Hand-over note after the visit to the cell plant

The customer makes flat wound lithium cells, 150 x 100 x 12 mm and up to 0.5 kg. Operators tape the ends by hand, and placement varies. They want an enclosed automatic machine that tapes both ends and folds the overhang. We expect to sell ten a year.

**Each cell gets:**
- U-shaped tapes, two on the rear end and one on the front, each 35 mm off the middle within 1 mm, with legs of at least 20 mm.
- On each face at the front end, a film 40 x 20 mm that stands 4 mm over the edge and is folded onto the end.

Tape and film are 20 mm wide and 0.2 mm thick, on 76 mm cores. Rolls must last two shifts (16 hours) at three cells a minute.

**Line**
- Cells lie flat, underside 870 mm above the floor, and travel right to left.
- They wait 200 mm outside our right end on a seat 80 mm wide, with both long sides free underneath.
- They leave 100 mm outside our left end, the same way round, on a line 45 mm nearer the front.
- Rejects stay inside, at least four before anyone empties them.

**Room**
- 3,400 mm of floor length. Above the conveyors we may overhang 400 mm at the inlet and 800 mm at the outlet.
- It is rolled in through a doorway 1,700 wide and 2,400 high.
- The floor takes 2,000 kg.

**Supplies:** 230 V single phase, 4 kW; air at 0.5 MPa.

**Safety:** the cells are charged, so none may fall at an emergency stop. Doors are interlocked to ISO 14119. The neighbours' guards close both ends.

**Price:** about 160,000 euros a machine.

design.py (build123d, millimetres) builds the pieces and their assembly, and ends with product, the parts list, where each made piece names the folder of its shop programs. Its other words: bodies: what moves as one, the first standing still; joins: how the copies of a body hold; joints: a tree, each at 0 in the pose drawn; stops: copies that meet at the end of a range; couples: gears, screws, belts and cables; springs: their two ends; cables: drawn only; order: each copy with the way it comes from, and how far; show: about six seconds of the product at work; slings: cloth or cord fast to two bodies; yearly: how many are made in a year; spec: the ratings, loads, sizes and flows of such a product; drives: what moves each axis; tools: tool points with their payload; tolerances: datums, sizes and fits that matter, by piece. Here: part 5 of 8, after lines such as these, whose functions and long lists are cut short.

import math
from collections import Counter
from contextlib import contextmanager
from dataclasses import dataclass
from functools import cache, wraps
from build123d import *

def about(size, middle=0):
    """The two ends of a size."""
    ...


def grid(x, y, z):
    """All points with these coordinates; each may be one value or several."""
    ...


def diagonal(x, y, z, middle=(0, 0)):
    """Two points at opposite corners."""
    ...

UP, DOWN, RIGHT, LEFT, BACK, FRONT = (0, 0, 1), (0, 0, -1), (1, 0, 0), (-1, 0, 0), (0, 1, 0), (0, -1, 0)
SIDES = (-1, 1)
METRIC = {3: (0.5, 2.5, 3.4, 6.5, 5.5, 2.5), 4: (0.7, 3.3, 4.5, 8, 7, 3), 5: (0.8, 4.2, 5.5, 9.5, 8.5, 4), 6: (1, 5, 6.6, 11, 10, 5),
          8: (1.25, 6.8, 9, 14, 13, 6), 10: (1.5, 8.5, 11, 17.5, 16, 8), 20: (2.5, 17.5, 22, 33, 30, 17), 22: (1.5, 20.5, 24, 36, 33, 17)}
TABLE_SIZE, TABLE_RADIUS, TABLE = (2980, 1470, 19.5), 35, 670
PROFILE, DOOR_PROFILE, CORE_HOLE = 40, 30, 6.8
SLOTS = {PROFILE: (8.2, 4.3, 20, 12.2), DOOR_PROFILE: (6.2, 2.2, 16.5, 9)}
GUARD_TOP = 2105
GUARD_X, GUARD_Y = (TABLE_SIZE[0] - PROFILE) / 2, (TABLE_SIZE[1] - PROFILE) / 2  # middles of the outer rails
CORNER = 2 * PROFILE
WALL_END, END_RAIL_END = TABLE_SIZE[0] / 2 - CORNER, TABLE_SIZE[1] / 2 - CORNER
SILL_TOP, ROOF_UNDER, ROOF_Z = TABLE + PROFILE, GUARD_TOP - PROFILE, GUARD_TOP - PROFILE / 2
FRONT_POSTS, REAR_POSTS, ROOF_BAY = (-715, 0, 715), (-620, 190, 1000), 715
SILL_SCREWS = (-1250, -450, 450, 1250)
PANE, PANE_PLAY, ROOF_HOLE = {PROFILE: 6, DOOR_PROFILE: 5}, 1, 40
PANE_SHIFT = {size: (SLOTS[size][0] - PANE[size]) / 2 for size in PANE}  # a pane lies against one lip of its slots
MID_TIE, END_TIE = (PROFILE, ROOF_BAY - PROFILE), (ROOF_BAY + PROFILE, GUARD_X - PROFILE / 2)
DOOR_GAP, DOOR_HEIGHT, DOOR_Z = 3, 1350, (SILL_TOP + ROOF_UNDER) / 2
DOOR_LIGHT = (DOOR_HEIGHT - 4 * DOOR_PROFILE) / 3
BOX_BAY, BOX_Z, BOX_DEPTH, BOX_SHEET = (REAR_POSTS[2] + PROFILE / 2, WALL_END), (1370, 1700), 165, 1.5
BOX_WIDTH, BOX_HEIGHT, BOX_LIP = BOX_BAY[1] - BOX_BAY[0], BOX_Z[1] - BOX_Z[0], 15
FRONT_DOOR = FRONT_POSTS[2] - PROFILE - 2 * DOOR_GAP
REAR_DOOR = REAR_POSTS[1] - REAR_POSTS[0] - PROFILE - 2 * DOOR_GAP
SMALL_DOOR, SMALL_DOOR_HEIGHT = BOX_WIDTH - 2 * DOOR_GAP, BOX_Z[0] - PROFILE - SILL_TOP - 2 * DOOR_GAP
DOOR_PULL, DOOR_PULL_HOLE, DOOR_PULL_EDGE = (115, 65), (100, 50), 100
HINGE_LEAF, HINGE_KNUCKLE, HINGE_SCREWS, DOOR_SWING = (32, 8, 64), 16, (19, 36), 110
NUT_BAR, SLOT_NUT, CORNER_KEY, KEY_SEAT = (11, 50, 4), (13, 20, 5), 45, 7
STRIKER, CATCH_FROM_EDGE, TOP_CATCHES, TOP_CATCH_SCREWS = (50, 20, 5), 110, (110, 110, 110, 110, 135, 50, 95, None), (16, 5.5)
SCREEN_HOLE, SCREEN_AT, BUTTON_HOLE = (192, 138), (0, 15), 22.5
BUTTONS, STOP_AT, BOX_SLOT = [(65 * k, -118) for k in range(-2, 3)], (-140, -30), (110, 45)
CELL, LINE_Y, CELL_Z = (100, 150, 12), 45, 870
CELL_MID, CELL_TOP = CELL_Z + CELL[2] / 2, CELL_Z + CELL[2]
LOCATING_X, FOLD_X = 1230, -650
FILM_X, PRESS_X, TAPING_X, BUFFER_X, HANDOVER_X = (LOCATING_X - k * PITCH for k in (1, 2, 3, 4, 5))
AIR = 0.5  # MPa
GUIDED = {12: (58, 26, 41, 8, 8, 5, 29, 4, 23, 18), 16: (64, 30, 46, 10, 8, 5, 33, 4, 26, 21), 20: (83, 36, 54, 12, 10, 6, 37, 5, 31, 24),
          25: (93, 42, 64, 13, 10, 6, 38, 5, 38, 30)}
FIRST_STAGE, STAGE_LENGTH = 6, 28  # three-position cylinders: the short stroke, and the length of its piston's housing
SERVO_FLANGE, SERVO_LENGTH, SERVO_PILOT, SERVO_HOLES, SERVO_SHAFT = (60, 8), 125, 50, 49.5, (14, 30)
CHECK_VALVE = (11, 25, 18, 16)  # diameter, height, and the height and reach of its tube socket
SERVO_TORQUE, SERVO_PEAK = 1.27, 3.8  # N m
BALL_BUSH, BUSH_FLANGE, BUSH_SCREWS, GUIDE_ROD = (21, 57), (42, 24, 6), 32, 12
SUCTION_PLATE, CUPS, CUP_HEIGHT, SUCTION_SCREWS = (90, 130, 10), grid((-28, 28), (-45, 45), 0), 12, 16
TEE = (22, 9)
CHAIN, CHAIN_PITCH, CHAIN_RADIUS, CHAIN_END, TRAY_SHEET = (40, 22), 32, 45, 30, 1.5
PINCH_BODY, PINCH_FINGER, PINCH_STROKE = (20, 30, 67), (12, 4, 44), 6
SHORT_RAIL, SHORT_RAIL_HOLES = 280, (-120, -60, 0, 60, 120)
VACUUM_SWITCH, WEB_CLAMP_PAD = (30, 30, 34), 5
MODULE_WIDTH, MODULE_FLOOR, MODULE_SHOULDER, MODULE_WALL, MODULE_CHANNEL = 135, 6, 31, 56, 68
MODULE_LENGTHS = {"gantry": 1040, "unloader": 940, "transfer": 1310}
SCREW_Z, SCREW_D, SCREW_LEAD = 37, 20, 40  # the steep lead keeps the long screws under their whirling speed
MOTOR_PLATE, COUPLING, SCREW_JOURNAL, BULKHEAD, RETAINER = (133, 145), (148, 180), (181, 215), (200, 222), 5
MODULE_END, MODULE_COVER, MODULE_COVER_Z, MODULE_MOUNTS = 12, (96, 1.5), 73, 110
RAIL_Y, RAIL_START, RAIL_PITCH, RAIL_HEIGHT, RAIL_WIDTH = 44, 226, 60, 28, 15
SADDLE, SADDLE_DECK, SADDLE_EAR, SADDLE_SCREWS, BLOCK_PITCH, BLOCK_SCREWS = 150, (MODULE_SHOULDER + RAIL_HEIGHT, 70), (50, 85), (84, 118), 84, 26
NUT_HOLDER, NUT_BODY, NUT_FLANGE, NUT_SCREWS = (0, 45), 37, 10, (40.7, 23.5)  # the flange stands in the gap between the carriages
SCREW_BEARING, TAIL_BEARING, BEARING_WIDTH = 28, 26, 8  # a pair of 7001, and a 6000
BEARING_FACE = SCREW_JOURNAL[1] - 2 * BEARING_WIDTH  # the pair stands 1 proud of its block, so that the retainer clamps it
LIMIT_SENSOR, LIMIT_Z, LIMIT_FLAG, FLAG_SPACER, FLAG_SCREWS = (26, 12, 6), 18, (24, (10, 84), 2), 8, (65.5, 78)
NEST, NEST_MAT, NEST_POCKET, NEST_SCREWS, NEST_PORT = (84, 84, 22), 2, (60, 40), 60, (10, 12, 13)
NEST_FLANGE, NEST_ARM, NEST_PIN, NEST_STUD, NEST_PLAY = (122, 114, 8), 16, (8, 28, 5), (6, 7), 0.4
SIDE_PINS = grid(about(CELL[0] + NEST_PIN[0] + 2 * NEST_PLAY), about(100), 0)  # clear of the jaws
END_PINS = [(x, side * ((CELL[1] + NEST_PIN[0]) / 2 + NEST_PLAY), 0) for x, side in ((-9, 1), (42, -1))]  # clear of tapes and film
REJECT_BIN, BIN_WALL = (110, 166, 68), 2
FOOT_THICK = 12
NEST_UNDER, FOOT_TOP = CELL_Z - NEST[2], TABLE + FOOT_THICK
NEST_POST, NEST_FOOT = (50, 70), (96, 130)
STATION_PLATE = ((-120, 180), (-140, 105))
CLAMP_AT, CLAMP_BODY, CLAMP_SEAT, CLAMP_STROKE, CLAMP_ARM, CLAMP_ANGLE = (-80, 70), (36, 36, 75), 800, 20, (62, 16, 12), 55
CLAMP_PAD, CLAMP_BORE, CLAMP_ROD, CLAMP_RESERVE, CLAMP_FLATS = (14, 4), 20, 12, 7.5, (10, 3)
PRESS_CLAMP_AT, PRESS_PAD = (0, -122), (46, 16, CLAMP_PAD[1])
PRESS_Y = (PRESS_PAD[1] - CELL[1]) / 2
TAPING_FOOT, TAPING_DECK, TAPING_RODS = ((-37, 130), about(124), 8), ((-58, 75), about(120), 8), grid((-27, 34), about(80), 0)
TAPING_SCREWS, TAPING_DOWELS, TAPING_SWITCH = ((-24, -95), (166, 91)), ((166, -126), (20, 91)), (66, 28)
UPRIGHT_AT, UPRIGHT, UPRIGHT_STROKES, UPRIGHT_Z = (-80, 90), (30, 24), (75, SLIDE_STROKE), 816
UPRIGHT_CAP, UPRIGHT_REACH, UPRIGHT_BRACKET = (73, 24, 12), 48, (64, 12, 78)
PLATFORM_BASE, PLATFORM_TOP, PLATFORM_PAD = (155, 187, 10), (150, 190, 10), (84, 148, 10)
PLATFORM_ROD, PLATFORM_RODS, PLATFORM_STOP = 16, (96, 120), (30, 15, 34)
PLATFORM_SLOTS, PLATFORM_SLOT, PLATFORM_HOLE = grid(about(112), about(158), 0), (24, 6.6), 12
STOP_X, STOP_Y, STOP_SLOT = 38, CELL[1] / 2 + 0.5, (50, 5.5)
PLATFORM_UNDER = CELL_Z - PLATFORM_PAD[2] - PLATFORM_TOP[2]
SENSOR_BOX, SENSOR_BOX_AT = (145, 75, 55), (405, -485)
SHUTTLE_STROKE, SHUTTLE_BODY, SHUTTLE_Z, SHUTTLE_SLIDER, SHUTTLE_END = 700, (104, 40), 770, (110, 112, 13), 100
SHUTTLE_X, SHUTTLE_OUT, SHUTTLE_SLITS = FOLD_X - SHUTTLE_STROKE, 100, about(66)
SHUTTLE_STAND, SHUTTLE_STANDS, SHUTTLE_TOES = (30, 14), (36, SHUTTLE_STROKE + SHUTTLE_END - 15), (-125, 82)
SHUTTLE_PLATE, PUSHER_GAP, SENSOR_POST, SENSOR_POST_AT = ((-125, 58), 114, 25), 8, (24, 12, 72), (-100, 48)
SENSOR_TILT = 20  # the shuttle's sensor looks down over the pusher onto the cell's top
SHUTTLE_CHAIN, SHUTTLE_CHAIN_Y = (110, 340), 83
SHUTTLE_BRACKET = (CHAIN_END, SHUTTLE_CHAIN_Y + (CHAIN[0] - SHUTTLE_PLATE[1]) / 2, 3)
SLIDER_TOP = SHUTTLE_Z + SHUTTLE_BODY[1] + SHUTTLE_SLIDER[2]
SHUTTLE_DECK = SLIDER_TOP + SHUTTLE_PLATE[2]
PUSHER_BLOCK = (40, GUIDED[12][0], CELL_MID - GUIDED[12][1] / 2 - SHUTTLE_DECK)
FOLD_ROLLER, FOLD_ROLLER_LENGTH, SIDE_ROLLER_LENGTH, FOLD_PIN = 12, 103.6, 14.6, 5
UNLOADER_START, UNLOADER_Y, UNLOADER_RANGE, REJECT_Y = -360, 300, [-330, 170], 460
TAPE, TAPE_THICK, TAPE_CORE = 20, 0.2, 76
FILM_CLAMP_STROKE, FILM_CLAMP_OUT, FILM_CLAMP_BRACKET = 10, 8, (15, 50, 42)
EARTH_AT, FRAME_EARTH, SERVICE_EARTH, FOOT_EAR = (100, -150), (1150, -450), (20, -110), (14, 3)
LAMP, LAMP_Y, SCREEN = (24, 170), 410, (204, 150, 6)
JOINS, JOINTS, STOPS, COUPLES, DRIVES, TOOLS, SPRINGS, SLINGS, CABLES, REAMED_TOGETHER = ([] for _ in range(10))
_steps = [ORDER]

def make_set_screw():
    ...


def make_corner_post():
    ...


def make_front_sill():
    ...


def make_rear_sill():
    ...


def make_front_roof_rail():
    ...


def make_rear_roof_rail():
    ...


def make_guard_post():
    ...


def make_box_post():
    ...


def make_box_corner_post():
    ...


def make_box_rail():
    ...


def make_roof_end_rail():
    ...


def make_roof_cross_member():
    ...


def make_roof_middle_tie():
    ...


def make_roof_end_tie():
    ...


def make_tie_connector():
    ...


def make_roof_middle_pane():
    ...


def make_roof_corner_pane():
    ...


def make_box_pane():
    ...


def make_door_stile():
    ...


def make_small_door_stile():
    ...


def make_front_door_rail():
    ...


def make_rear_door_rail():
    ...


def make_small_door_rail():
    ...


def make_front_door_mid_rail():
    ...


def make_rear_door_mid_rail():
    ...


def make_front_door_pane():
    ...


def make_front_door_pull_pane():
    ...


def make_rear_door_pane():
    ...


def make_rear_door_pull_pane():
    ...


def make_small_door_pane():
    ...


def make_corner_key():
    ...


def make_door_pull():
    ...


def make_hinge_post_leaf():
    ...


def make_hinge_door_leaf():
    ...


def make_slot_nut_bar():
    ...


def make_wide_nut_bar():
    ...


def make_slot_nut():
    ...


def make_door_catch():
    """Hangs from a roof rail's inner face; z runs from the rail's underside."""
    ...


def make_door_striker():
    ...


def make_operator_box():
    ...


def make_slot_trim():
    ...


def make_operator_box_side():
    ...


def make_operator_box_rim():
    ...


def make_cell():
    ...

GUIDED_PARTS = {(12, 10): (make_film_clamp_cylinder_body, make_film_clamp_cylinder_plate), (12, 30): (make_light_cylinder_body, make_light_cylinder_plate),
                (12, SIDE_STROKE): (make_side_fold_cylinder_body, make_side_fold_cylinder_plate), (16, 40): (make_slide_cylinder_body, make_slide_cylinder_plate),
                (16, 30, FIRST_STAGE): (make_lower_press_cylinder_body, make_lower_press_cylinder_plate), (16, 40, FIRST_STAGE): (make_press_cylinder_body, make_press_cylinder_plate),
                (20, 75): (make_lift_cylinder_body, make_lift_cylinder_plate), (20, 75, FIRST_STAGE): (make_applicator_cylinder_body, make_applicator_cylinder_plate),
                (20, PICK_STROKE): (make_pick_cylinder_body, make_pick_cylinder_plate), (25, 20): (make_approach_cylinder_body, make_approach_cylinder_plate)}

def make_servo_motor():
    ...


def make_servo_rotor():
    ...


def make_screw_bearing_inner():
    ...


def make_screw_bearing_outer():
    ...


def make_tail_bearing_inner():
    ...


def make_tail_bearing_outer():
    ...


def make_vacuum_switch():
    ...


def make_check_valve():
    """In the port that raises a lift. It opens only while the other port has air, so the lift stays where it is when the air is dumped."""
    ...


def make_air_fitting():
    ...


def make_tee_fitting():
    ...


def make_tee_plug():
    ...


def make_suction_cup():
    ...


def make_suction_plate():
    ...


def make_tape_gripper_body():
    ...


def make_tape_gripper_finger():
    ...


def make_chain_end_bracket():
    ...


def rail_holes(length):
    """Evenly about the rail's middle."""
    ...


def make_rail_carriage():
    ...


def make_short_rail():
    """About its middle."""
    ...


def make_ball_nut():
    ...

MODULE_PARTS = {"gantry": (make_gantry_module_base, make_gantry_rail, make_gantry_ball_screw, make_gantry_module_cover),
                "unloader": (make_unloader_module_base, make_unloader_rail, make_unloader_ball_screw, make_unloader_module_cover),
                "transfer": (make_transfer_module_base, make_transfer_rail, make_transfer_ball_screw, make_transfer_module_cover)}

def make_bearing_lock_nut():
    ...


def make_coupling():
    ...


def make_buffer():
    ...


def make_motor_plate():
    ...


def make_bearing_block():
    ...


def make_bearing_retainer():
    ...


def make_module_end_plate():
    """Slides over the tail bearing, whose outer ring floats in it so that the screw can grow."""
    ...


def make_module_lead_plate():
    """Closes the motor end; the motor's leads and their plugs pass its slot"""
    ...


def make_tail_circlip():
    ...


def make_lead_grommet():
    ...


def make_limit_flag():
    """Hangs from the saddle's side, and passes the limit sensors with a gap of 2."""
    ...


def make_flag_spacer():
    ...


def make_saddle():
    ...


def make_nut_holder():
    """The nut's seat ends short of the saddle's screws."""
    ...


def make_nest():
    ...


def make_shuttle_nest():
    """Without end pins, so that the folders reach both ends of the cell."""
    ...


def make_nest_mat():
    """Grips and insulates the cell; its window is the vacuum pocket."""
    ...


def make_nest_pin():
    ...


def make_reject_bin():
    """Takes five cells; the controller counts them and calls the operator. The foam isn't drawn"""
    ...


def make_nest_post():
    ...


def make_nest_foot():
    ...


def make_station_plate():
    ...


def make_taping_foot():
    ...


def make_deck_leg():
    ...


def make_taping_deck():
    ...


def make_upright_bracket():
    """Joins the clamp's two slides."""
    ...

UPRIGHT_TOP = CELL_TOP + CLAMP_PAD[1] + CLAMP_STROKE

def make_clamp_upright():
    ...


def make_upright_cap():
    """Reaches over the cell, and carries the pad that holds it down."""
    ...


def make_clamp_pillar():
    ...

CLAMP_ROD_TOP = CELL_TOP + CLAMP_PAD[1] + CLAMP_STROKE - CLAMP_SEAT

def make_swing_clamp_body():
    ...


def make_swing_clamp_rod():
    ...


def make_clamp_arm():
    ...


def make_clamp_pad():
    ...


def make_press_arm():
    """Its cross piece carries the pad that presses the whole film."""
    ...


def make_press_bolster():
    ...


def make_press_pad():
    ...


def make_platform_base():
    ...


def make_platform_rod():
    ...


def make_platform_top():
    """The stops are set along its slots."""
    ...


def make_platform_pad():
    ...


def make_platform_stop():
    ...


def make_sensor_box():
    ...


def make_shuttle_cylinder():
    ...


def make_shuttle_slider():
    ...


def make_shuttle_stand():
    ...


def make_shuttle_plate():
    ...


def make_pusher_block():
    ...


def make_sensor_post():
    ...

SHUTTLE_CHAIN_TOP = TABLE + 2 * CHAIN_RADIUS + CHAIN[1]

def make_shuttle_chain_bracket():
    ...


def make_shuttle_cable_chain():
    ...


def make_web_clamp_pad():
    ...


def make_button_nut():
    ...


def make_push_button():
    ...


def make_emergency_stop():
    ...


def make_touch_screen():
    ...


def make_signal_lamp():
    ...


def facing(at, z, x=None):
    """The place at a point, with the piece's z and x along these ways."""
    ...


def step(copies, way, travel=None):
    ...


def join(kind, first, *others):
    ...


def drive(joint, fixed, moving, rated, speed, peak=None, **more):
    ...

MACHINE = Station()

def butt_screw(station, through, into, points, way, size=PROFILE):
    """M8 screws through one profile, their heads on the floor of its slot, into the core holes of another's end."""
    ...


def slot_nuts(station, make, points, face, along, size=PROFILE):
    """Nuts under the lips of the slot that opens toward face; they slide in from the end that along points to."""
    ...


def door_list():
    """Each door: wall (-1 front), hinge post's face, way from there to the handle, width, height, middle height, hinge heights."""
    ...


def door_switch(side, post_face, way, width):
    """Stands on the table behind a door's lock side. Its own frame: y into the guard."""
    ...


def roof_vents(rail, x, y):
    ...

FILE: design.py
def guard():
    """Sills with their posts, corner posts and the glazed roof. Both ends are open: the guards of the line's neighbours close them."""
    m, half, posts, sills = MACHINE, PROFILE / 2, {}, {}
    for side, make, post_xs in ((-1, make_front_sill, FRONT_POSTS), (1, make_rear_sill, REAR_POSTS)):
        y = side * GUARD_Y
        with m.bench("front wall" if side < 0 else "rear wall"):
            sills[side] = m.put(make, facing((0, y, TABLE + half), RIGHT, BACK))
            for x in post_xs:
                posts[x, side] = m.put(make_box_post if x == REAR_POSTS[2] else make_guard_post, (x, y, DOOR_Z))
                butt_screw(m, sills[side], posts[x, side], [(x, y, SILL_TOP)], DOWN)
        m.screw(8, sills[side], TABLE_TOP, grid(SILL_SCREWS, y, TABLE), UP, PROFILE, sink=SLOTS[PROFILE][3] + 0.5, wall=TABLE_SIZE[2], bite=23)
    box_x, box_rails = sum(BOX_BAY) / 2, {}
    for z, face in ((BOX_Z[0] - half, 1), (BOX_Z[1] + half, -1)):
        box_rails[z] = m.put(make_box_rail, facing((box_x, GUARD_Y, z), RIGHT, BACK), BACK)
        butt_screw(m, posts[REAR_POSTS[2], 1], box_rails[z], [(BOX_BAY[0], GUARD_Y, z)], LEFT)
        slot_nuts(m, make_slot_nut, grid(about(BOX_WIDTH - 100, box_x), GUARD_Y, z + face * half), (0, 0, face), RIGHT)
    corners = {}
    for (x, y), angle in (((-1, -1), 0), ((1, -1), 90), ((1, 1), 180), ((-1, 1), 270)):
        corners[x, y] = m.put(make_box_corner_post if angle == 180 else make_corner_post, Pos(x * TABLE_SIZE[0] / 2, y * TABLE_SIZE[1] / 2, TABLE) * Rot(0, 0, angle))

    def corner_screw(corner, rail, at, way):
        m.screw(8, corners[corner], rail, [at], way, CORNER, sink=47, bite=20)
    for x, y in corners:
        corner_screw((x, y), sills[y], (x * WALL_END, y * GUARD_Y, TABLE + half), (x, 0, 0))
    for z, rail in box_rails.items():
        corner_screw((1, 1), rail, (WALL_END, GUARD_Y, z), RIGHT)
    glazing = m.put(make_box_pane, facing((box_x, GUARD_Y + PANE_SHIFT[PROFILE], (BOX_Z[1] + PROFILE + ROOF_UNDER) / 2), BACK, RIGHT))
    join("glue", glazing, box_rails[BOX_Z[1] + half])
    for wall in SIDES:
        spots = [(x - way * half, wall * TABLE_SIZE[1] / 2, z) for side, x, way, *_, hinges in door_list() if side == wall for z in hinges]
        slot_nuts(m, make_wide_nut_bar, spots, (0, wall, 0), UP)
    switches = [door_switch(*sizes[:4]) for sizes in door_list()]
    box = operator_box()

    pane_z, pane_y = ROOF_Z - PANE_SHIFT[PROFILE], GUARD_Y / 2
    with m.bench("roof"):
        members, end_rails, roof_rails = {0: m.put(make_roof_cross_member, facing((0, 0, ROOF_Z), BACK, RIGHT))}, {}, {}
        pins = {0: m.put(make_tie_connector, facing((0, 0, ROOF_Z), RIGHT), RIGHT)}
        for side in SIDES:
            out, x = (side, 0, 0), side * ROOF_BAY
            tie = m.put(make_roof_middle_tie, facing((side * sum(MID_TIE) / 2, 0, ROOF_Z), out, BACK), out)
            pins[x] = m.put(make_tie_connector, facing((x, 0, ROOF_Z), RIGHT), out)
            members[x] = m.put(make_roof_cross_member, facing((x, 0, ROOF_Z), BACK, RIGHT), out)
            end_tie = m.put(make_roof_end_tie, facing((side * sum(END_TIE) / 2, 0, ROOF_Z), out, BACK), out)
            join("press", tie, pins[0], pins[x])
            join("press", end_tie, pins[x])
            roof_vents(tie, side * sum(MID_TIE) / 2, 0)
            roof_vents(end_tie, side * sum(END_TIE) / 2, 0)
            end_rails[side] = m.put(make_roof_end_rail, facing((side * GUARD_X, 0, ROOF_Z), BACK, out), out)
            butt_screw(m, end_rails[side], end_tie, [(side * END_TIE[1], 0, ROOF_Z)], out)
            roof_vents(end_rails[side], side * GUARD_X, about(GUARD_Y))
        roof_vents(members[0], about(PROFILE), about(GUARD_Y))
        lamp_screws = grid(GUARD_X, about(LAMP[1] + FOOT_EAR[0], LAMP_Y), GUARD_TOP)
        slot_nuts(m, make_slot_nut, lamp_screws, UP, BACK)
        m.screw(6, m.put(make_signal_lamp, (GUARD_X, LAMP_Y, GUARD_TOP)), None, lamp_screws, UP, FOOT_EAR[1], gap=SLOTS[PROFILE][1], bite=5)
        m.drill(members[0], (PROFILE, 0, ROOF_Z), LEFT, 7, 2 * PROFILE, through=True)
        for side, make in ((-1, make_front_roof_rail), (1, make_rear_roof_rail)):
            out = (0, side, 0)
            join("glue", members[0], *m.put_all(make_roof_middle_pane, grid(about(sum(MID_TIE)), side * pane_y, pane_z), out))
            for x in SIDES:
                join("glue", members[x * ROOF_BAY], m.put(make_roof_corner_pane, facing((x * sum(END_TIE) / 2, side * pane_y, pane_z), (0, 0, x * side), (x, 0, 0)), out))
            roof_rails[side] = m.put(make, facing((0, side * GUARD_Y, ROOF_Z), RIGHT, BACK), out)
            roof_vents(roof_rails[side], (*about(sum(MID_TIE)), *about(sum(END_TIE))), side * GUARD_Y)
            for x, member in members.items():
                butt_screw(m, roof_rails[side], member, grid(about(PROFILE, x), side * (GUARD_Y - half), ROOF_Z), out)
        for (side, post_face, way, width, *_), edge in zip(door_list(), TOP_CATCHES):
            if edge:
                s, (pitch, level) = m.sub(facing((post_face + way * (DOOR_GAP + width - edge), side * TABLE_SIZE[1] / 2, ROOF_UNDER), UP, (-side, 0, 0))), TOP_CATCH_SCREWS
                s.screw(4, s.put(make_door_catch, way=BACK, travel=30), roof_rails[side], grid(about(pitch), PROFILE, level), BACK, 7, bite=5, travel=25)
    for x, y in corners:
        corner_screw((x, y), roof_rails[y], (x * WALL_END, y * GUARD_Y, ROOF_Z), (x, 0, 0))
        corner_screw((x, y), end_rails[x], (x * GUARD_X, y * END_RAIL_END, ROOF_Z), (0, y, 0))
    for (x, side), post in posts.items():
        butt_screw(m, roof_rails[side], post, [(x, side * GUARD_Y, ROOF_UNDER)], UP)
    return switches, box


def door(number, catch, top_catch, side, post_face, way, width, height, z, hinges):
    """A glazed door. Its own frame: x from the hinge post's face to the handle, y into the guard."""
    name, size, half = f"door {number}", DOOR_PROFILE, DOOR_PROFILE / 2
    upward = -side * way
    wall = MACHINE.sub(facing((post_face, side * TABLE_SIZE[1] / 2, z), (0, 0, upward), (way, 0, 0)))
    axis, levels = (HINGE_SCREWS[0] - PROFILE / 2, -HINGE_LEAF[1]), [upward * (level - z) for level in hinges]
    leaf = wall.joint(name, "hinge", (*axis, 0), DOWN, [0, DOOR_SWING])
    stile, rail, mid_rail, light, pull_light = {
        FRONT_DOOR: (make_door_stile, make_front_door_rail, make_front_door_mid_rail, make_front_door_pane, make_front_door_pull_pane),
        REAR_DOOR: (make_door_stile, make_rear_door_rail, make_rear_door_mid_rail, make_rear_door_pane, make_rear_door_pull_pane),
        SMALL_DOOR: (make_small_door_stile, make_small_door_rail, None, None, make_small_door_pane)}[width]
    middle, ends = DOOR_GAP + width / 2, about(height - size)
    mid_levels = about(DOOR_LIGHT + size) if mid_rail else ()
    catches = [(DOOR_GAP + width - edge, size, level * upward * (height - size) / 2) for edge, level in zip((CATCH_FROM_EDGE, top_catch), SIDES) if edge]

    def ream_ends(bar, at, along, length):
        """The core hole is reamed at both mitres, for the corner keys."""
        for out in (Vector(along), -Vector(along)):
            leaf.drill(bar, Vector(at) + out * ((length - size) / 2 + KEY_SEAT), -out, KEY_SEAT, CORNER_KEY + KEY_SEAT + 3, reamed=True)

    def hung_stile(inward):
        x = middle - inward * (width - size) / 2
        bar = leaf.put(stile, facing((x, half, 0), UP, (inward, 0, 0)))
        ream_ends(bar, (x, half, 0), UP, height)
        if inward > 0:
            slot_nuts(leaf, make_slot_nut_bar, grid(x, 0, levels), FRONT, UP, size)
        keys = [leaf.put(make_corner_key, facing((x, half, end), (0, 0, -end), (inward, 0, 0)), (0, 0, math.copysign(1, end))) for end in ends]
        join("press", bar, *keys)
        return bar, keys

    with wall.bench(name, FRONT):
        hinge_stile, hinge_keys = hung_stile(1)
        rails = [leaf.put(rail, facing((middle, half, end), RIGHT, (0, 0, -end)), RIGHT) for end in ends]
        ream_ends(rails[0], (middle, half, ends[0]), RIGHT, width)
        slot_nuts(leaf, make_slot_nut_bar, catches, BACK, RIGHT, size)
        mid_rails = [leaf.put(mid_rail, facing((middle, half, level), RIGHT, UP), RIGHT) for level in mid_levels]
        for bar, level in zip(mid_rails, mid_levels):
            butt_screw(leaf, hinge_stile, bar, [(DOOR_GAP + size, half, level)], LEFT, size)
        pane_y = half - PANE_SHIFT[size]
        if light:
            join("glue", hinge_stile, *leaf.put_all(light, [facing((middle, pane_y, level), BACK, RIGHT) for level in about(2 * (DOOR_LIGHT + size))], RIGHT))
        glazing = leaf.put(pull_light, facing((middle, pane_y, 0), BACK, RIGHT), RIGHT)
        join("glue", hinge_stile, glazing)
        join("snap", glazing, leaf.put(make_door_pull, facing((DOOR_GAP + width - DOOR_PULL_EDGE, pane_y - PANE[size] / 2, 0), BACK, UP), FRONT))
        with wall.bench(f"{name} lock stile", RIGHT):
            lock_stile, lock_keys = hung_stile(-1)
        for bar, *keys in zip(rails, hinge_keys, lock_keys):
            join("press", bar, *keys)
        for bar, level in zip(mid_rails, mid_levels):
            butt_screw(leaf, lock_stile, bar, [(DOOR_GAP + width - size, half, level)], RIGHT, size)
        strikers = leaf.put_all(make_door_striker, [facing(at, BACK, RIGHT) for at in catches], BACK)
        for striker, (x, y, level) in zip(strikers, catches):
            leaf.screw(5, striker, None, grid(about(HINGE_SCREWS[1], x), y, level), BACK, STRIKER[2], gap=SLOTS[size][1], bite=5)
    for level in levels:
        leaves = wall.put_unit(((make_hinge_post_leaf, "frame"), (make_hinge_door_leaf, name)), (*axis, level), FRONT)
        for station, part, reach, lip in zip((wall, leaf), leaves, SIDES, (SLOTS[PROFILE][1], SLOTS[size][1])):
            station.screw(5, part, None, grid(axis[0] + reach * HINGE_SCREWS[0], 0, about(HINGE_SCREWS[1], level)), FRONT, HINGE_LEAF[1], sink=5, gap=lip, bite=5)
    STOPS.append({"joint": name, "at": 0, "between": [strikers[0].name, catch.name]})  # the catch's magnet also holds the door shut
    STOPS.append({"joint": name, "at": DOOR_SWING, "between": [hinge_stile.name, leaves[0].name]})


def operator_box():
    """The box in the rear wall. Its own frame: z from its face into the guard, y up."""
    box = MACHINE.sub(facing((sum(BOX_BAY) / 2, TABLE_SIZE[1] / 2, sum(BOX_Z) / 2), FRONT, RIGHT))
    with box.bench("operator box", DOWN):
        shell = box.put(make_operator_box)
        sides = [box.put(make_operator_box_side, facing((x, 0, 0), LEFT, UP)) for x in about(BOX_WIDTH - BOX_SHEET)]
        rim = box.put(make_operator_box_rim, (0, 0, BOX_DEPTH - BOX_SHEET))
        join("weld", shell, *sides, rim)
        join("weld", rim, *sides)
        join("snap", shell, box.put(make_touch_screen, (*SCREEN_AT, 0), DOWN))
        panel_mount(box, make_push_button, make_button_nut, [(*at, 0) for at in BUTTONS], BOX_SHEET, DOWN)
        panel_mount(box, make_emergency_stop, make_button_nut, [(*STOP_AT, 0)], BOX_SHEET, DOWN)
    for side in SIDES:
        box.screw(6, shell, None, grid(about(BOX_WIDTH - 100), side * BOX_HEIGHT / 2, PROFILE / 2), (0, -side, 0), BOX_SHEET, gap=SLOTS[PROFILE][1], bite=6.5, travel=110)
    trim = box.copy(make_slot_trim, facing((0, (BOX_SHEET - BOX_HEIGHT) / 2, BOX_DEPTH - 50), BACK, RIGHT))
    _steps[-1].append({"put": [trim.name], "in_place": "wound"})  # it is pushed onto the slot's edge bit by bit
    return box


def piston_force(bore, rod=0):
    """Pushing; or drawing in, where the rod is given."""
    return round(AIR * math.pi * (bore ** 2 - rod ** 2) / 4)

class Guided:
    """A guided cylinder, put in on a station: at is the face of its plate when drawn in. It is drawn out by out;
    meets: it presses on something this far from there, with the rest of its stroke in reserve; draws: the same when it pulls."""

    def __init__(self, station, name, size, at, push, across, speed, way=UP, out=0, meets=None, draws=None, **more):
        bore, stroke, *stage = size
        self.wide, self.thick, _, _, self.plate_thick, gap, length, self.size, self.pitch, self.side_pitch = GUIDED[bore]
        self.front, self.rear = -self.plate_thick - gap, -self.plate_thick - gap - length - stroke
        self.unit, self.moving = station.sub(facing(at, push, across)), station.on(name)
        self.case, self.plate = self.unit.copy(GUIDED_PARTS[size][0]), self.unit.copy(GUIDED_PARTS[size][1], (0, 0, out), name)
        step([self.case, self.plate], station.way(way))
        self.unit.joint(name, "slide", (0, 0, 0), UP, [-(draws or out), stroke - out if meets is None else meets], **more)
        drive(name, self.case, self.plate, piston_force(bore, bore / 2), speed, piston_force(bore))
        self.station, self.end = station, self.rear - STAGE_LENGTH * len(stage)

    def _side(self, way, axis):
        return round(self.station.way(way).dot(self.unit.way(axis)))

    def flat_on(self, host, way, wall=None):
        """Two screws through its body into the host, which lies that way."""
        side = self._side(way, BACK)
        points = [(-self.pitch / 2, side * self.thick / 2, self.front - 10), (self.pitch / 2, side * self.thick / 2, self.rear + 10)]
        for x, _, z in points:
            self.unit.drill(self.case, (x, self.thick / 2, z), FRONT, METRIC[self.size][2], self.thick, through=True)
        self.unit.screw(self.size, self.case, host, points, (0, -side, 0), self.thick, wall=wall, bite=max(10, 40 - self.thick), drill=False)

    def side_on(self, host, way, grip):
        """Two screws through the host, which lies that way, into its narrow side."""
        side = self._side(way, RIGHT)
        points = [(side * self.wide / 2, self.side_pitch / 2, self.front - 18), (side * self.wide / 2, -self.side_pitch / 2, self.rear + 18)]
        self.unit.screw(self.size, host, self.case, points, (side, 0, 0), grip, sink=grip - 9, bite=7)

    def port(self, clear=25):
        """The last straight of its tubes and switch leads, which end on its rear face."""
        return self.unit.corners((0, 0, self.end - clear), (0, 0, self.end))

    def side_port(self, way, clear=25):
        """The same, where they end on the side that looks that way."""
        out = Vector(self._side(way, RIGHT), self._side(way, BACK), 0)
        at = Vector(out.X * self.wide / 2, out.Y * self.thick / 2, self.end + 20)
        return self.unit.corners(at + out * clear, at)

    def hold(self, narrow=False):
        """Gives a lift its check valve, on its broad or its narrow side."""
        at, way = ((self.wide / 2, self.thick / 2 - 6), RIGHT) if narrow else ((self.pitch / 2, self.thick / 2), BACK)
        self.valve = check_valve(self.unit, self.case, facing((*at, self.front - 12), way, DOWN))

    def pad(self):
        """Faces its plate with a rubber pad."""
        join("glue", self.unit.on(self.plate.body).put(make_web_clamp_pad, travel=6), self.plate)


def check_valve(station, host, place):
    """Returns the last straight of its tube."""
    s, (*_, socket, reach) = station.sub(place), CHECK_VALVE
    s.tap(host, (0, 0, 0), DOWN, 5, 4)
    s.put(make_check_valve, travel=8)
    return s.corners((reach + 30, 0, socket), (reach - 8, 0, socket))


def fitting(station, host, at, way, depth=None):
    """A push-in fitting in a port drilled this deep; way points out of the port."""
    if depth:
        station.drill(host, at, -Vector(way), METRIC[5][1], depth, thread=5, thread_depth=6)
    return station.put(make_air_fitting, facing(at, way), way, 8)


def suction_head(station, carrier, at):
    """A suction plate with its four cups, screwed up under the carrier."""
    head, thick = station.sub(at), SUCTION_PLATE[2]
    plate = head.put(make_suction_plate, way=DOWN, travel=30)
    head.screw(4, plate, carrier, grid(about(SUCTION_SCREWS), 0, 0), DOWN, thick, sink=5, bite=7)
    head.dowel(3, plate, carrier, grid(0, about(SUCTION_SCREWS + 2), 0), DOWN, thick)
    for cup in CUPS:
        head.tap(plate, cup, DOWN, 5, 0, wall=thick)
    head.put_all(make_suction_cup, [(x, y, -thick) for x, y, _ in CUPS], DOWN, 10)
    tees, (x, y, _) = head.put_all(make_tee_fitting, CUPS, UP, 8), CUPS[1]
    join("press", head.put(make_tee_plug, facing((x - TEE[0] / 2, y, TEE[1]), LEFT), LEFT, 12), tees[1])  # the fitting's collet grips it
    TOOLS.append({"on": plate.name, "at": head.point((0, 0, -thick)), "payload_kg": 0.5})
    return head


def tape_gripper(station, name, place, way):
    unit = station.sub(place)
    case, finger = station.put_unit(((make_tape_gripper_body, station.body), (make_tape_gripper_finger, name)), place, way, 30)
    unit.joint(name, "slide", (0, 0, 0), FRONT, [-TAPE_THICK, PINCH_STROKE])
    drive(name, case, finger, 30, 60)
    return unit, case


def ball_bush(station, make, host, at, way, along, pitch, wall):
    """A flanged ball bush in a bore of the host; way points out of the face that its flange lies on."""
    unit = station.sub(facing(at, way, along))
    bush = unit.put(make, travel=60)
    unit.screw(4, bush, host, grid(about(pitch), 0, 0), UP, BUSH_FLANGE[2], wall=wall, bite=10)


def short_rail(station, host, place, wall=None):
    """A size 15 rail with a screw in every hole. Returns its station."""
    s = station.sub(place)
    s.screw(4, s.put(make_short_rail, travel=30), host, grid(SHORT_RAIL_HOLES, 0, 0), UP, RAIL_WIDTH, sink=5.3, wall=wall, bite=11, drill=False)
    return s


def seat_springs(station, springs, points, way, fitted, moving):
    """Coil springs that stand on this station's body at these points, and push the moving body that way."""
    for spring, at in zip(springs, map(Vector, points)):
        SPRINGS.append({"copy": spring.name, "from": [station.body, station.point(at)], "to": [moving.body, station.point(at + Vector(way) * fitted)]})


def stop(joint, at, first, second):
    STOPS.append({"joint": joint.body, "at": at, "between": [first.name, second.name]})


def vacuum_switch(station, host, place, grip, sink=0):
    """Screwed through the host from behind. Its tube comes in at its side -y, and its lead at its side x."""
    s, spots = station.sub(place), diagonal(10, 10, 0)
    switch = s.put(make_vacuum_switch, travel=30)
    for spot in spots:
        s.tap(switch, spot, UP, 3, 7)
    s.screw(3, host, switch, spots, DOWN, grip, sink=sink, bite=6)
    return s


def bearing(station, inner, outer, place, shaft, housing, way, travel):
    """A ball bearing on its seats."""
    rings = station.put_unit(((inner, shaft.body), (outer, housing.body)), place, way, travel)
    join("press", rings[0], shaft)
    join("press", rings[1], housing)


def servo(station, rotor_body, host, at, shaft, across, wall=None):
    """A servo motor with its flange on the host; shaft is the way that its shaft points."""
    unit = station.sub(facing(at, shaft, across))
    motor, rotor = unit.put_unit(((make_servo_motor, station.body), (make_servo_rotor, rotor_body)), way=DOWN, travel=40)
    unit.screw(5, motor, host, grid(about(SERVO_HOLES), about(SERVO_HOLES), 0), DOWN, SERVO_FLANGE[1], wall=wall, bite=12)
    unit.joint(rotor_body, "hinge", (0, 0, 0), UP)
    return motor, rotor


def screw_module(m, name, saddle_x, limits, speed, **more):
    """Builds a screw module, without its cover, in its own frame m. Returns its base, saddle, end plates and limit sensors."""
    length, (base_maker, rail_maker, screw_maker, _) = MODULE_LENGTHS[name], MODULE_PARTS[name]
    moving, spinning = m.joint(name, "slide", (saddle_x, 0, SCREW_Z), RIGHT, limits, **more), m.on(f"{name} screw")

    def on_axis(x, way=RIGHT):
        return facing((x, 0, SCREW_Z), way, (0, way[0], 0))
    base, carriages = m.put(base_maker), []
    for y in about(2 * RAIL_Y):
        rail = m.put(rail_maker, (0, y, MODULE_SHOULDER))
        m.screw(4, rail, base, grid(rail_holes(length), y, MODULE_SHOULDER), UP, 15, sink=5.3, bite=11, drill=False)
        for x in about(BLOCK_PITCH, saddle_x):  # they slide on from their transport arbors
            carriages.append((moving.put(make_rail_carriage, (x, y, MODULE_SHOULDER), RIGHT, length - x + 35), x, y))
    nut_x = saddle_x + NUT_HOLDER[0]
    with m.bench(f"{name} screw"):
        shaft, nut = spinning.copy(screw_maker, on_axis(0)), moving.copy(make_ball_nut, on_axis(nut_x))
        step([shaft, nut], m.way(UP))
        holder = moving.put(make_nut_holder, on_axis(nut_x, LEFT), RIGHT, length - nut_x + 20)
        moving.screw(5, nut, holder, grid(nut_x, about(NUT_SCREWS[0]), about(NUT_SCREWS[1], SCREW_Z)), LEFT, NUT_FLANGE, bite=10)
        tail, _ = m.put_unit(((make_tail_bearing_inner, spinning.body), (make_tail_bearing_outer, m.body)), on_axis(length + 2), RIGHT, 30)
        join("press", tail, shaft)  # with the screw's other end on the anvil
        join("snap", spinning.put(make_tail_circlip, on_axis(length + 10), RIGHT, 10), shaft)
        housing = m.put(make_bearing_block, on_axis(BULKHEAD[0], LEFT), LEFT)
        for x in (BEARING_FACE + BEARING_WIDTH, BEARING_FACE):
            bearing(m, make_screw_bearing_inner, make_screw_bearing_outer, on_axis(x), shaft, housing, LEFT, 60)
        spinning.put(make_bearing_lock_nut, on_axis(BEARING_FACE), LEFT)
        retainer = m.put(make_bearing_retainer, on_axis(BEARING_FACE, LEFT), LEFT)
        m.screw(4, retainer, housing, grid(BULKHEAD[0], about(30), about(30, SCREW_Z)), LEFT, RETAINER + BULKHEAD[0] - BEARING_FACE, bite=10)
        coupling = spinning.put(make_coupling, on_axis(COUPLING[0]), LEFT)
    m.screw(5, housing, base, grid(sum(BULKHEAD) / 2, about(92), MODULE_SHOULDER), UP, 14)
    with m.bench(f"{name} motor", LEFT, 160):
        motor_plate = m.put(make_motor_plate, on_axis(MOTOR_PLATE[0], LEFT))
        motor, rotor = servo(m, spinning.body, motor_plate, (MOTOR_PLATE[0], 0, SCREW_Z), RIGHT, BACK, wall=MOTOR_PLATE[1] - MOTOR_PLATE[0])
    m.screw(5, motor_plate, base, grid(sum(MOTOR_PLATE) / 2, about(92), MODULE_SHOULDER), UP, 14)
    join("clamp", coupling, shaft, rotor)
    under, deck = SADDLE_DECK
    saddle = moving.put(make_saddle, (saddle_x, 0, under))
    for carriage, x, y in carriages:
        for row in about(BLOCK_SCREWS, y):
            grip = (SADDLE_EAR[1] if abs(row) > SADDLE_EAR[0] else deck) - under
            moving.screw(4, saddle, carriage, grid(about(BLOCK_SCREWS, x), row, under), UP, grip, sink=grip - 6, bite=4)
    moving.screw(5, saddle, holder, grid(nut_x + 32, about(40), under), UP, deck - under, sink=5.5)
    ends = []
    for make, x, way in ((make_module_lead_plate, 0, LEFT), (make_module_end_plate, length, RIGHT)):
        ends.append(m.put(make, on_axis(x, way), way))
        m.screw(5, ends[-1], base, grid(x, about(104), 12), way, MODULE_END, sink=6)
    m.dowel(5, ends[1], base, grid(length, about(116), 22), RIGHT, MODULE_END)
    join("press", m.put(make_lead_grommet, on_axis(0, LEFT), LEFT, 30), ends[0])
    buffer_z = SCREW_Z + 27
    m.tap(housing, (BULKHEAD[1], 0, buffer_z), LEFT, 4, 6)
    m.tap(ends[1], (length, 0, buffer_z), RIGHT, 4, 0, wall=MODULE_END)
    for x, way in ((BULKHEAD[1], RIGHT), (length, LEFT)):
        m.put(make_buffer, facing((x, 0, buffer_z), way), way, 8)
    COUPLES.append({"follows": spinning.body, "drive": name, "ratio": -360 / SCREW_LEAD, "between": [shaft.name, nut.name], "unit": True})
    thrust = 0.9 * 2 * math.pi * 1000 / SCREW_LEAD
    drive(name, motor, rotor, round(SERVO_TORQUE * thrust), speed, round(SERVO_PEAK * thrust))
    side, (wide, levels, thick) = -MODULE_WIDTH / 2, LIMIT_FLAG
    spots = grid(saddle_x, side, FLAG_SCREWS)
    sensors = limit_sensors(m, base, [saddle_x + end + way * (wide / 2 + 1) for end, way in zip(limits, SIDES)])
    moving.put_all(make_flag_spacer, [facing(spot, FRONT) for spot in spots], FRONT, 20)
    flag = moving.put(make_limit_flag, facing((saddle_x, side - FLAG_SPACER, sum(levels) / 2), FRONT, RIGHT), FRONT, 20)
    moving.screw(4, flag, saddle, spots, FRONT, FLAG_SPACER + thick, bite=6)
    return base, saddle, ends, sensors


def cover_module(m, name, ends):
    cover = m.put(MODULE_PARTS[name][3], (0, 0, MODULE_COVER_Z), travel=30)
    for end, x in zip(ends, about(MODULE_LENGTHS[name] + MODULE_END, MODULE_LENGTHS[name] / 2)):
        m.screw(4, cover, end, grid(x, about(70), MODULE_COVER_Z), UP, MODULE_COVER[1], bite=9)


def pin_to_saddle(m, saddle_x, plate, saddle, thick):
    m.dowel(5, plate, saddle, diagonal(14, SADDLE_SCREWS[1] / 2, SADDLE_EAR[1], (saddle_x, 0)), UP, thick, singly=True)


def hang_chain(station, make, place, runs, tray_copy, bracket, bracket_thick, way, under=None, wall=None):
    """A cable chain from its tray to the bracket of a moving body. place is the middle of its bend;
    under carries the tray there, or the chain itself if it has no tray."""
    unit, outer = station.sub(place), CHAIN_RADIUS + CHAIN[1] / 2
    end_at, spots = (runs[1] - CHAIN_END / 2, 0, outer), about(CHAIN_END / 2, runs[0] - CHAIN_END / 2)
    chain, end = unit.copy(make), unit.copy(make_chain_end_bracket, end_at, bracket.body)
    step([chain, end], station.way(way), 300)
    if under:
        sheet, via = (TRAY_SHEET, ((tray_copy, TRAY_SHEET),)) if tray_copy else (0, ())
        unit.screw(4, chain, under, grid(spots, 0, -outer - sheet), UP, 4 + sheet, wall=wall, bite=7, via=via, travel=30)
    else:
        unit.screw(4, tray_copy, chain, grid(spots, 0, -outer), DOWN, TRAY_SHEET, wall=4, bite=4.5)
    unit.screw(4, bracket, end, grid(end_at[0], about(22), outer), UP, bracket_thick, wall=4)
    SLINGS.append([chain.name, station.body, bracket.body])
    return unit


def nest(station, host, at, make=make_nest, wall=None, loaded=True):
    """A vacuum nest on the host, with a cell on it if it is loaded. Its pins lead the cell in, and keep it square under the tape forks."""
    unit, high, (x, y, level) = station.sub((*at, NEST_UNDER)), NEST[2] - NEST_MAT, NEST_PORT
    seat, spots = unit.put(make, travel=40), SIDE_PINS + END_PINS * (make is make_nest)
    unit.screw(5, seat, host, grid(0, about(NEST_SCREWS), 0), UP, high, sink=9, wall=wall)
    unit.dowel(4, seat, host, diagonal(17, -28, 0), UP, high, wall)
    for u, v, _ in spots:
        unit.tap(seat, (u, v, NEST_FLANGE[2]), DOWN, *NEST_STUD, wall=NEST_FLANGE[2])
    unit.put_all(make_nest_pin, [(u, v, NEST_FLANGE[2]) for u, v, _ in spots], travel=15)
    unit.drill(seat, (x, y, high), DOWN, 3, high - level)
    fitting(unit, seat, (x, NEST[1] / 2, level), BACK, NEST[1] / 2 - y + 2)
    mat = unit.put(make_nest_mat, (0, 0, high), travel=30)
    join("glue", mat, seat)
    if loaded:
        join("rests", unit.put(make_cell, (0, 0, NEST[2]), travel=30), mat)
    return unit


def stand(s, name, post_maker, *uprights):
    """A post on its foot. With further uprights (maker, place) the foot is the large plate. Returns post and uprights."""
    with s.bench(f"{name} stand"):
        foot = s.put(make_station_plate if uprights else make_nest_foot, (0, 0, TABLE))
        posts = [s.put(post_maker, (0, 0, FOOT_TOP))]
        s.screw(6, foot, posts[0], grid(0, about(40), FOOT_TOP), DOWN, FOOT_THICK, sink=7)
        s.dowel(5, foot, posts[0], grid(about(32), 0, FOOT_TOP), DOWN, FOOT_THICK)
        for make, (x, y) in uprights:
            posts.append(s.put(make, (x, y, FOOT_TOP)))
            s.screw(5, foot, posts[-1], grid(about(16, x), y, FOOT_TOP), DOWN, FOOT_THICK, sink=6)
    (x0, x1), (y0, y1) = STATION_PLATE if uprights else map(about, NEST_FOOT)
    s.screw(8, foot, TABLE_TOP, [(x0 + 14, y0 + 14, TABLE), (x1 - 14, y1 - 14, TABLE)], UP, FOOT_THICK, wall=TABLE_SIZE[2], bite=13)
    s.dowel(6, foot, TABLE_TOP, [(x0 + 14, y1 - 14, TABLE), (x1 - 14, y0 + 14, TABLE)], UP, FOOT_THICK)
    return posts


def swing_clamp(s, name, pillar, at, angle, arm_maker):
    """Drawn open, with its arm at this angle. Returns the arm's station and the arm."""
    clamp, joint = s.sub((*at, CLAMP_SEAT)), f"{name} clamp"
    case, piston = clamp.copy(make_swing_clamp_body), clamp.copy(make_swing_clamp_rod, Rot(0, 0, angle), joint)
    step([case, piston], UP)
    clamp.screw(4, case, pillar, diagonal(12, 12, 0), UP, CLAMP_BODY[2], sink=CLAMP_BODY[2] - 22)
    swung = clamp.joint(joint, "screw", (0, 0, 0), UP, [-90, 0], pitch=4 * CLAMP_STROKE).sub(Pos(0, 0, CLAMP_ROD_TOP) * Rot(0, 0, angle))
    drive(joint, case, piston, round(piston_force(CLAMP_BORE, CLAMP_ROD) * 4 * CLAMP_STROKE / (2000 * math.pi), 2), 450)
    arm = swung.put(arm_maker)
    swung.screw(6, arm, piston, [(0, 0, CLAMP_FLATS[1])], UP, CLAMP_ARM[2] - CLAMP_FLATS[1], bite=12)
    return swung, arm


def film_nest():
    """A nest with a swing clamp at its rear corner."""
    s = MACHINE.sub((FILM_X, LINE_Y, 0))
    post, pillar = stand(s, "film", make_nest_post, (make_clamp_pillar, CLAMP_AT))
    nest(s, post, (0, 0))
    swung, arm = swing_clamp(s, "film", pillar, CLAMP_AT, CLAMP_ANGLE, make_clamp_arm)
    clamp_pad(swung, arm, CLAMP_ARM[0], CLAMP_ARM[2])
    return s


def clamp_pad(station, arm, reach, thick):
    station.tap(arm, (reach, 0, thick), DOWN, 4, 0, wall=thick)
    station.put(make_clamp_pad, (reach, 0, 0), DOWN, 10)


def taping_station():
    """A nest on a rod-legged deck. Two slides bring the capped upright over the cell and draw it down."""
    s, (x, y), (along, down) = MACHINE.sub((TAPING_X, LINE_Y, 0)), UPRIGHT_AT, UPRIGHT_STROKES
    seat, under, spots = FOOT_TOP + TAPING_FOOT[2], NEST_UNDER - TAPING_DECK[2], TAPING_RODS
    back, level = y - GUIDED[16][1] / 2 - UPRIGHT_BRACKET[1], FOOT_TOP + GUIDED[20][1] / 2
    plate = s.put(make_station_plate, (0, 0, TABLE))
    s.screw(8, plate, TABLE_TOP, [(*at, TABLE) for at in TAPING_SCREWS], UP, FOOT_THICK, wall=TABLE_SIZE[2], bite=13)
    s.dowel(6, plate, TABLE_TOP, [(*at, TABLE) for at in TAPING_DOWELS], UP, FOOT_THICK)
    with s.bench("taping clamp"):
        slide = Guided(s, "taping slide", (20, along), (x, back - along, level), BACK, RIGHT, 200, out=along)
        bracket = slide.moving.put(make_upright_bracket, (x, back + UPRIGHT_BRACKET[1] / 2, FOOT_TOP + 2), BACK)
        slide.moving.screw(4, bracket, slide.plate, grid(about(50, x), back, level + 9), BACK, UPRIGHT_BRACKET[1], sink=7, bite=7)
        with s.bench("taping upright", BACK, 40):
            clamp = Guided(slide.moving, "taping clamp", (16, down), (x, y, UPRIGHT_Z - down), UP, RIGHT, 100, out=down, draws=CLAMP_STROKE, after={"taping slide": -along})
            upright, top = clamp.moving.put(make_clamp_upright, (x, y, UPRIGHT_Z)), clamp.moving.sub((x, y, UPRIGHT_TOP))
            clamp.moving.screw(4, upright, clamp.plate, diagonal(25, 7.5, UPRIGHT_Z, UPRIGHT_AT), UP, 10, bite=6)
            cap = top.put(make_upright_cap)
            top.screw(4, cap, upright, grid(about(16), 0, 0), UP, UPRIGHT_CAP[2], sink=5)
            clamp_pad(top, cap, UPRIGHT_REACH, UPRIGHT_CAP[2])
        clamp.flat_on(bracket, FRONT, wall=UPRIGHT_BRACKET[1])
    slide.flat_on(plate, DOWN, wall=FOOT_THICK)
    with s.bench("taping fixture"):
        foot = s.put(make_taping_foot, (0, 0, FOOT_TOP))
        switch = vacuum_switch(s, foot, facing((*TAPING_SWITCH, seat), UP, LEFT), TAPING_FOOT[2], 5)
        rods = s.put_all(make_deck_leg, [(u, v, seat) for u, v, _ in spots])
        deck = s.put(make_taping_deck, (0, 0, under))
        for leg, (u, v, _) in zip(rods, spots):
            s.screw(5, foot, leg, [(u, v, seat)], DOWN, TAPING_FOOT[2], sink=5.2, bite=10)
            s.screw(5, deck, leg, [(u, v, under)], UP, TAPING_DECK[2], sink=6, bite=10)
    end = TAPING_FOOT[0][1]
    s.screw(6, foot, plate, grid(end - 32, about(90), FOOT_TOP), UP, TAPING_FOOT[2], wall=FOOT_THICK, bite=9)
    s.dowel(5, foot, plate, grid(end - 12, about(90), FOOT_TOP), UP, TAPING_FOOT[2], FOOT_THICK)
    nest(s, deck, (0, 0), wall=TAPING_DECK[2])
    return s, slide, clamp, switch


def press_station():
    """Squeezes both films home over their whole length, between a bolster and the pad of a swing clamp."""
    s = MACHINE.sub((PRESS_X, LINE_Y, 0))
    post, pillar, bolster = stand(s, "press", make_nest_post, (make_clamp_pillar, PRESS_CLAMP_AT), (make_press_bolster, (0, PRESS_Y)))
    join("glue", s.put(make_press_pad, (0, PRESS_Y, CELL_Z - PRESS_PAD[2])), bolster)
    nest(s, post, (0, 0))
    swung, arm = swing_clamp(s, "press", pillar, PRESS_CLAMP_AT, 180, make_press_arm)
    join("glue", swung.put(make_press_pad, facing((PRESS_Y - PRESS_CLAMP_AT[1], 0, 0), DOWN, BACK), DOWN, 10), arm)
    return s


def buffer_station():
    s = MACHINE.sub((BUFFER_X, LINE_Y, 0))
    nest(s, *stand(s, "buffer", make_nest_post), (0, 0), loaded=False)
    return s


def reject_station():
    s, (wide, deep) = MACHINE.sub((FOLD_X, REJECT_Y, 0)), NEST_FOOT
    with s.bench("reject stand"):
        foot, post = s.put(make_nest_foot, (0, 0, TABLE)), s.put(make_clamp_pillar, facing((0, 0, FOOT_TOP), UP, BACK))
        s.screw(5, foot, post, grid(0, about(16), FOOT_TOP), DOWN, FOOT_THICK, sink=6)
    s.screw(8, foot, TABLE_TOP, diagonal(wide / 2 - 14, deep / 2 - 14, TABLE), UP, FOOT_THICK, wall=TABLE_SIZE[2], bite=13)
    s.screw(4, s.put(make_reject_bin, (0, 0, CLAMP_SEAT)), post, diagonal(-12, 12, CLAMP_SEAT), UP, BIN_WALL, bite=8, travel=90)


def locating_platform():
    """The first station: the cell is laid between two sloped stops. Slots let the stops and the whole stand be set."""
    s, base_top, top = MACHINE.sub((LOCATING_X, LINE_Y, 0)), TABLE + PLATFORM_BASE[2], PLATFORM_UNDER + PLATFORM_TOP[2]
    spots = grid(about(PLATFORM_RODS[0]), about(PLATFORM_RODS[1]), 0)
    with s.bench("locating platform"):
        base = s.put(make_platform_base, (0, 0, TABLE))
        rods = s.put_all(make_platform_rod, [(x, y, base_top) for x, y, _ in spots])
        deck = s.put(make_platform_top, (0, 0, PLATFORM_UNDER))
        for leg, (x, y, _) in zip(rods, spots):
            s.screw(5, base, leg, [(x, y, base_top)], DOWN, PLATFORM_BASE[2], sink=5.5, bite=12)
            s.screw(5, deck, leg, [(x, y, PLATFORM_UNDER)], UP, PLATFORM_TOP[2], sink=5.5, bite=12)
        pad = s.put(make_platform_pad, (0, 0, top))
        s.screw(4, pad, deck, grid(0, about(NEST_SCREWS), top), UP, PLATFORM_PAD[2], sink=4.5, wall=PLATFORM_TOP[2], bite=9)
        for side in SIDES:
            end = s.sub(facing((-side * STOP_X, side * STOP_Y, top), UP, (side, 0, 0)))
            end.screw(5, deck, end.put(make_platform_stop), grid(about(16), PLATFORM_STOP[1] / 2, 0), DOWN, PLATFORM_TOP[2], bite=10, drill=False)
    s.screw(6, base, TABLE_TOP, [(x, y, TABLE) for x, y, _ in PLATFORM_SLOTS], UP, PLATFORM_BASE[2], wall=TABLE_SIZE[2], bite=10, drill=False)


def sensor_box():
    box = MACHINE.put(make_sensor_box, (*SENSOR_BOX_AT, TABLE))
    MACHINE.screw(4, box, TABLE_TOP, grid(about(SENSOR_BOX[0] + 15, SENSOR_BOX_AT[0]), SENSOR_BOX_AT[1], TABLE), UP, 4, bite=8)

def shuttle():
    """Carries the cell from the fold station to the gantry. A pusher holds the cell against the right-hand pins, and a sensor reports it."""
    s, (front, rear), toe = MACHINE.sub((SHUTTLE_X, 0, 0)), SHUTTLE_TOES, SHUTTLE_STAND[1]
    feet = s.put_all(make_shuttle_stand, grid(SHUTTLE_STANDS, 0, TABLE))
    for foot, x in zip(feet, SHUTTLE_STANDS):
        s.screw(6, foot, TABLE_TOP, grid(x, (front + 12, rear - 16), TABLE), UP, toe, wall=TABLE_SIZE[2], bite=11)
        s.dowel(5, foot, TABLE_TOP, grid(x + 8, (front + 30, rear - 6), TABLE), UP, toe)
    case, slider = s.copy(make_shuttle_cylinder, (0, 0, SHUTTLE_Z)), s.copy(make_shuttle_slider, (SHUTTLE_OUT, 0, SHUTTLE_Z), "shuttle")
    step([case, slider], UP)
    for foot, x in zip(feet, SHUTTLE_STANDS):
        s.screw(5, case, foot, grid(x, about(SHUTTLE_BODY[0] - 14), SHUTTLE_Z), UP, SHUTTLE_BODY[1], sink=SHUTTLE_BODY[1] - 6)
    moving = s.joint("shuttle", "slide", (SHUTTLE_OUT, 0, SLIDER_TOP), RIGHT, [-SHUTTLE_OUT, SHUTTLE_STROKE - SHUTTLE_OUT]).sub((SHUTTLE_OUT, 0, 0))
    drive("shuttle", case, slider, piston_force(25), 500)
    (_, wide, thick), face, (post_x, post_y) = SHUTTLE_PLATE, -CELL[0] / 2 - PUSHER_GAP - WEB_CLAMP_PAD, SENSOR_POST_AT
    with moving.bench("shuttle fixture"):
        plate, middle = moving.put(make_shuttle_plate, (0, 0, SLIDER_TOP)), face - 33
        seat = moving.put(make_pusher_block, (middle, 0, SHUTTLE_DECK))
        moving.screw(4, plate, seat, grid(middle, about(44), SHUTTLE_DECK), DOWN, thick, sink=12, bite=7)
        pusher = Guided(moving, "shuttle pusher", (12, FILM_CLAMP_STROKE), (face, 0, CELL_MID), RIGHT, BACK, 50, meets=PUSHER_GAP)
        pusher.flat_on(seat, DOWN, wall=PUSHER_BLOCK[2])
        post = moving.put(make_sensor_post, (post_x, post_y, SHUTTLE_DECK))
        moving.screw(4, plate, post, grid(about(12, post_x), post_y, SHUTTLE_DECK), DOWN, thick, sink=12, bite=7)
        sensor = tape_sensor(moving, post, facing((post_x, post_y - SENSOR_POST[1] / 2, SHUTTLE_DECK + SENSOR_POST[2] - 8), FRONT, UP) * Rot(0, 0, -SENSOR_TILT), SENSOR_POST[1])
    moving.screw(5, plate, slider, diagonal(30, 18, SLIDER_TOP), UP, thick, sink=10, bite=10)
    moving.dowel(4, plate, slider, diagonal(30, -48, SLIDER_TOP), UP, thick)
    bracket = moving.put(make_shuttle_chain_bracket, (0, (wide + SHUTTLE_BRACKET[1]) / 2, SHUTTLE_CHAIN_TOP), BACK, 30)
    moving.screw(4, bracket, plate, grid(about(16), wide / 2, SLIDER_TOP + 8), BACK, SHUTTLE_BRACKET[2], bite=8)
    bend = (SHUTTLE_OUT + SHUTTLE_CHAIN[1] - CHAIN_END / 2, SHUTTLE_CHAIN_Y, (TABLE + SHUTTLE_CHAIN_TOP) / 2)
    chain = hang_chain(s, make_shuttle_cable_chain, facing(bend, UP, LEFT), SHUTTLE_CHAIN, None, bracket, SHUTTLE_BRACKET[2], BACK, TABLE_TOP)
    nest(moving, plate, (0, 0), make_shuttle_nest)
    pusher.pad()
    return chain, moving, pusher, sensor


def folder(cylinder, name, fork_maker, roller_maker, pin_maker, place, axis, span, gap, nose):
    """A fork on a cylinder's plate, with its roller on a pin that a set screw holds. place is the fork's own frame, axis its roller's;
    the set screw goes in from the side nose."""
    unit, axis = cylinder.moving.sub(place), Vector(axis)
    with unit.bench(name, FRONT, 30):
        fork = unit.put(fork_maker)
        unit.joint(f"{name} roller", "hinge", (0, 0, 0), axis).put(roller_maker, facing((0, 0, 0), axis), FRONT, 30)
        for side in SIDES:
            unit.drill(fork, axis * side * span / 2, -axis * side, FOLD_PIN, (span - gap) / 2, through=True, reamed=True)
        unit.put(pin_maker, facing(-axis * (span // 2), axis), axis, span + 5)
        arm = axis * (span + gap) / 4
        unit.tap(fork, arm + Vector(nose) * 6, -Vector(nose), 3, 0, wall=6)
        unit.put(make_set_screw, facing(arm + Vector(nose) * (FOLD_PIN / 2 + 3), nose), nose, 8)
    return unit, fork
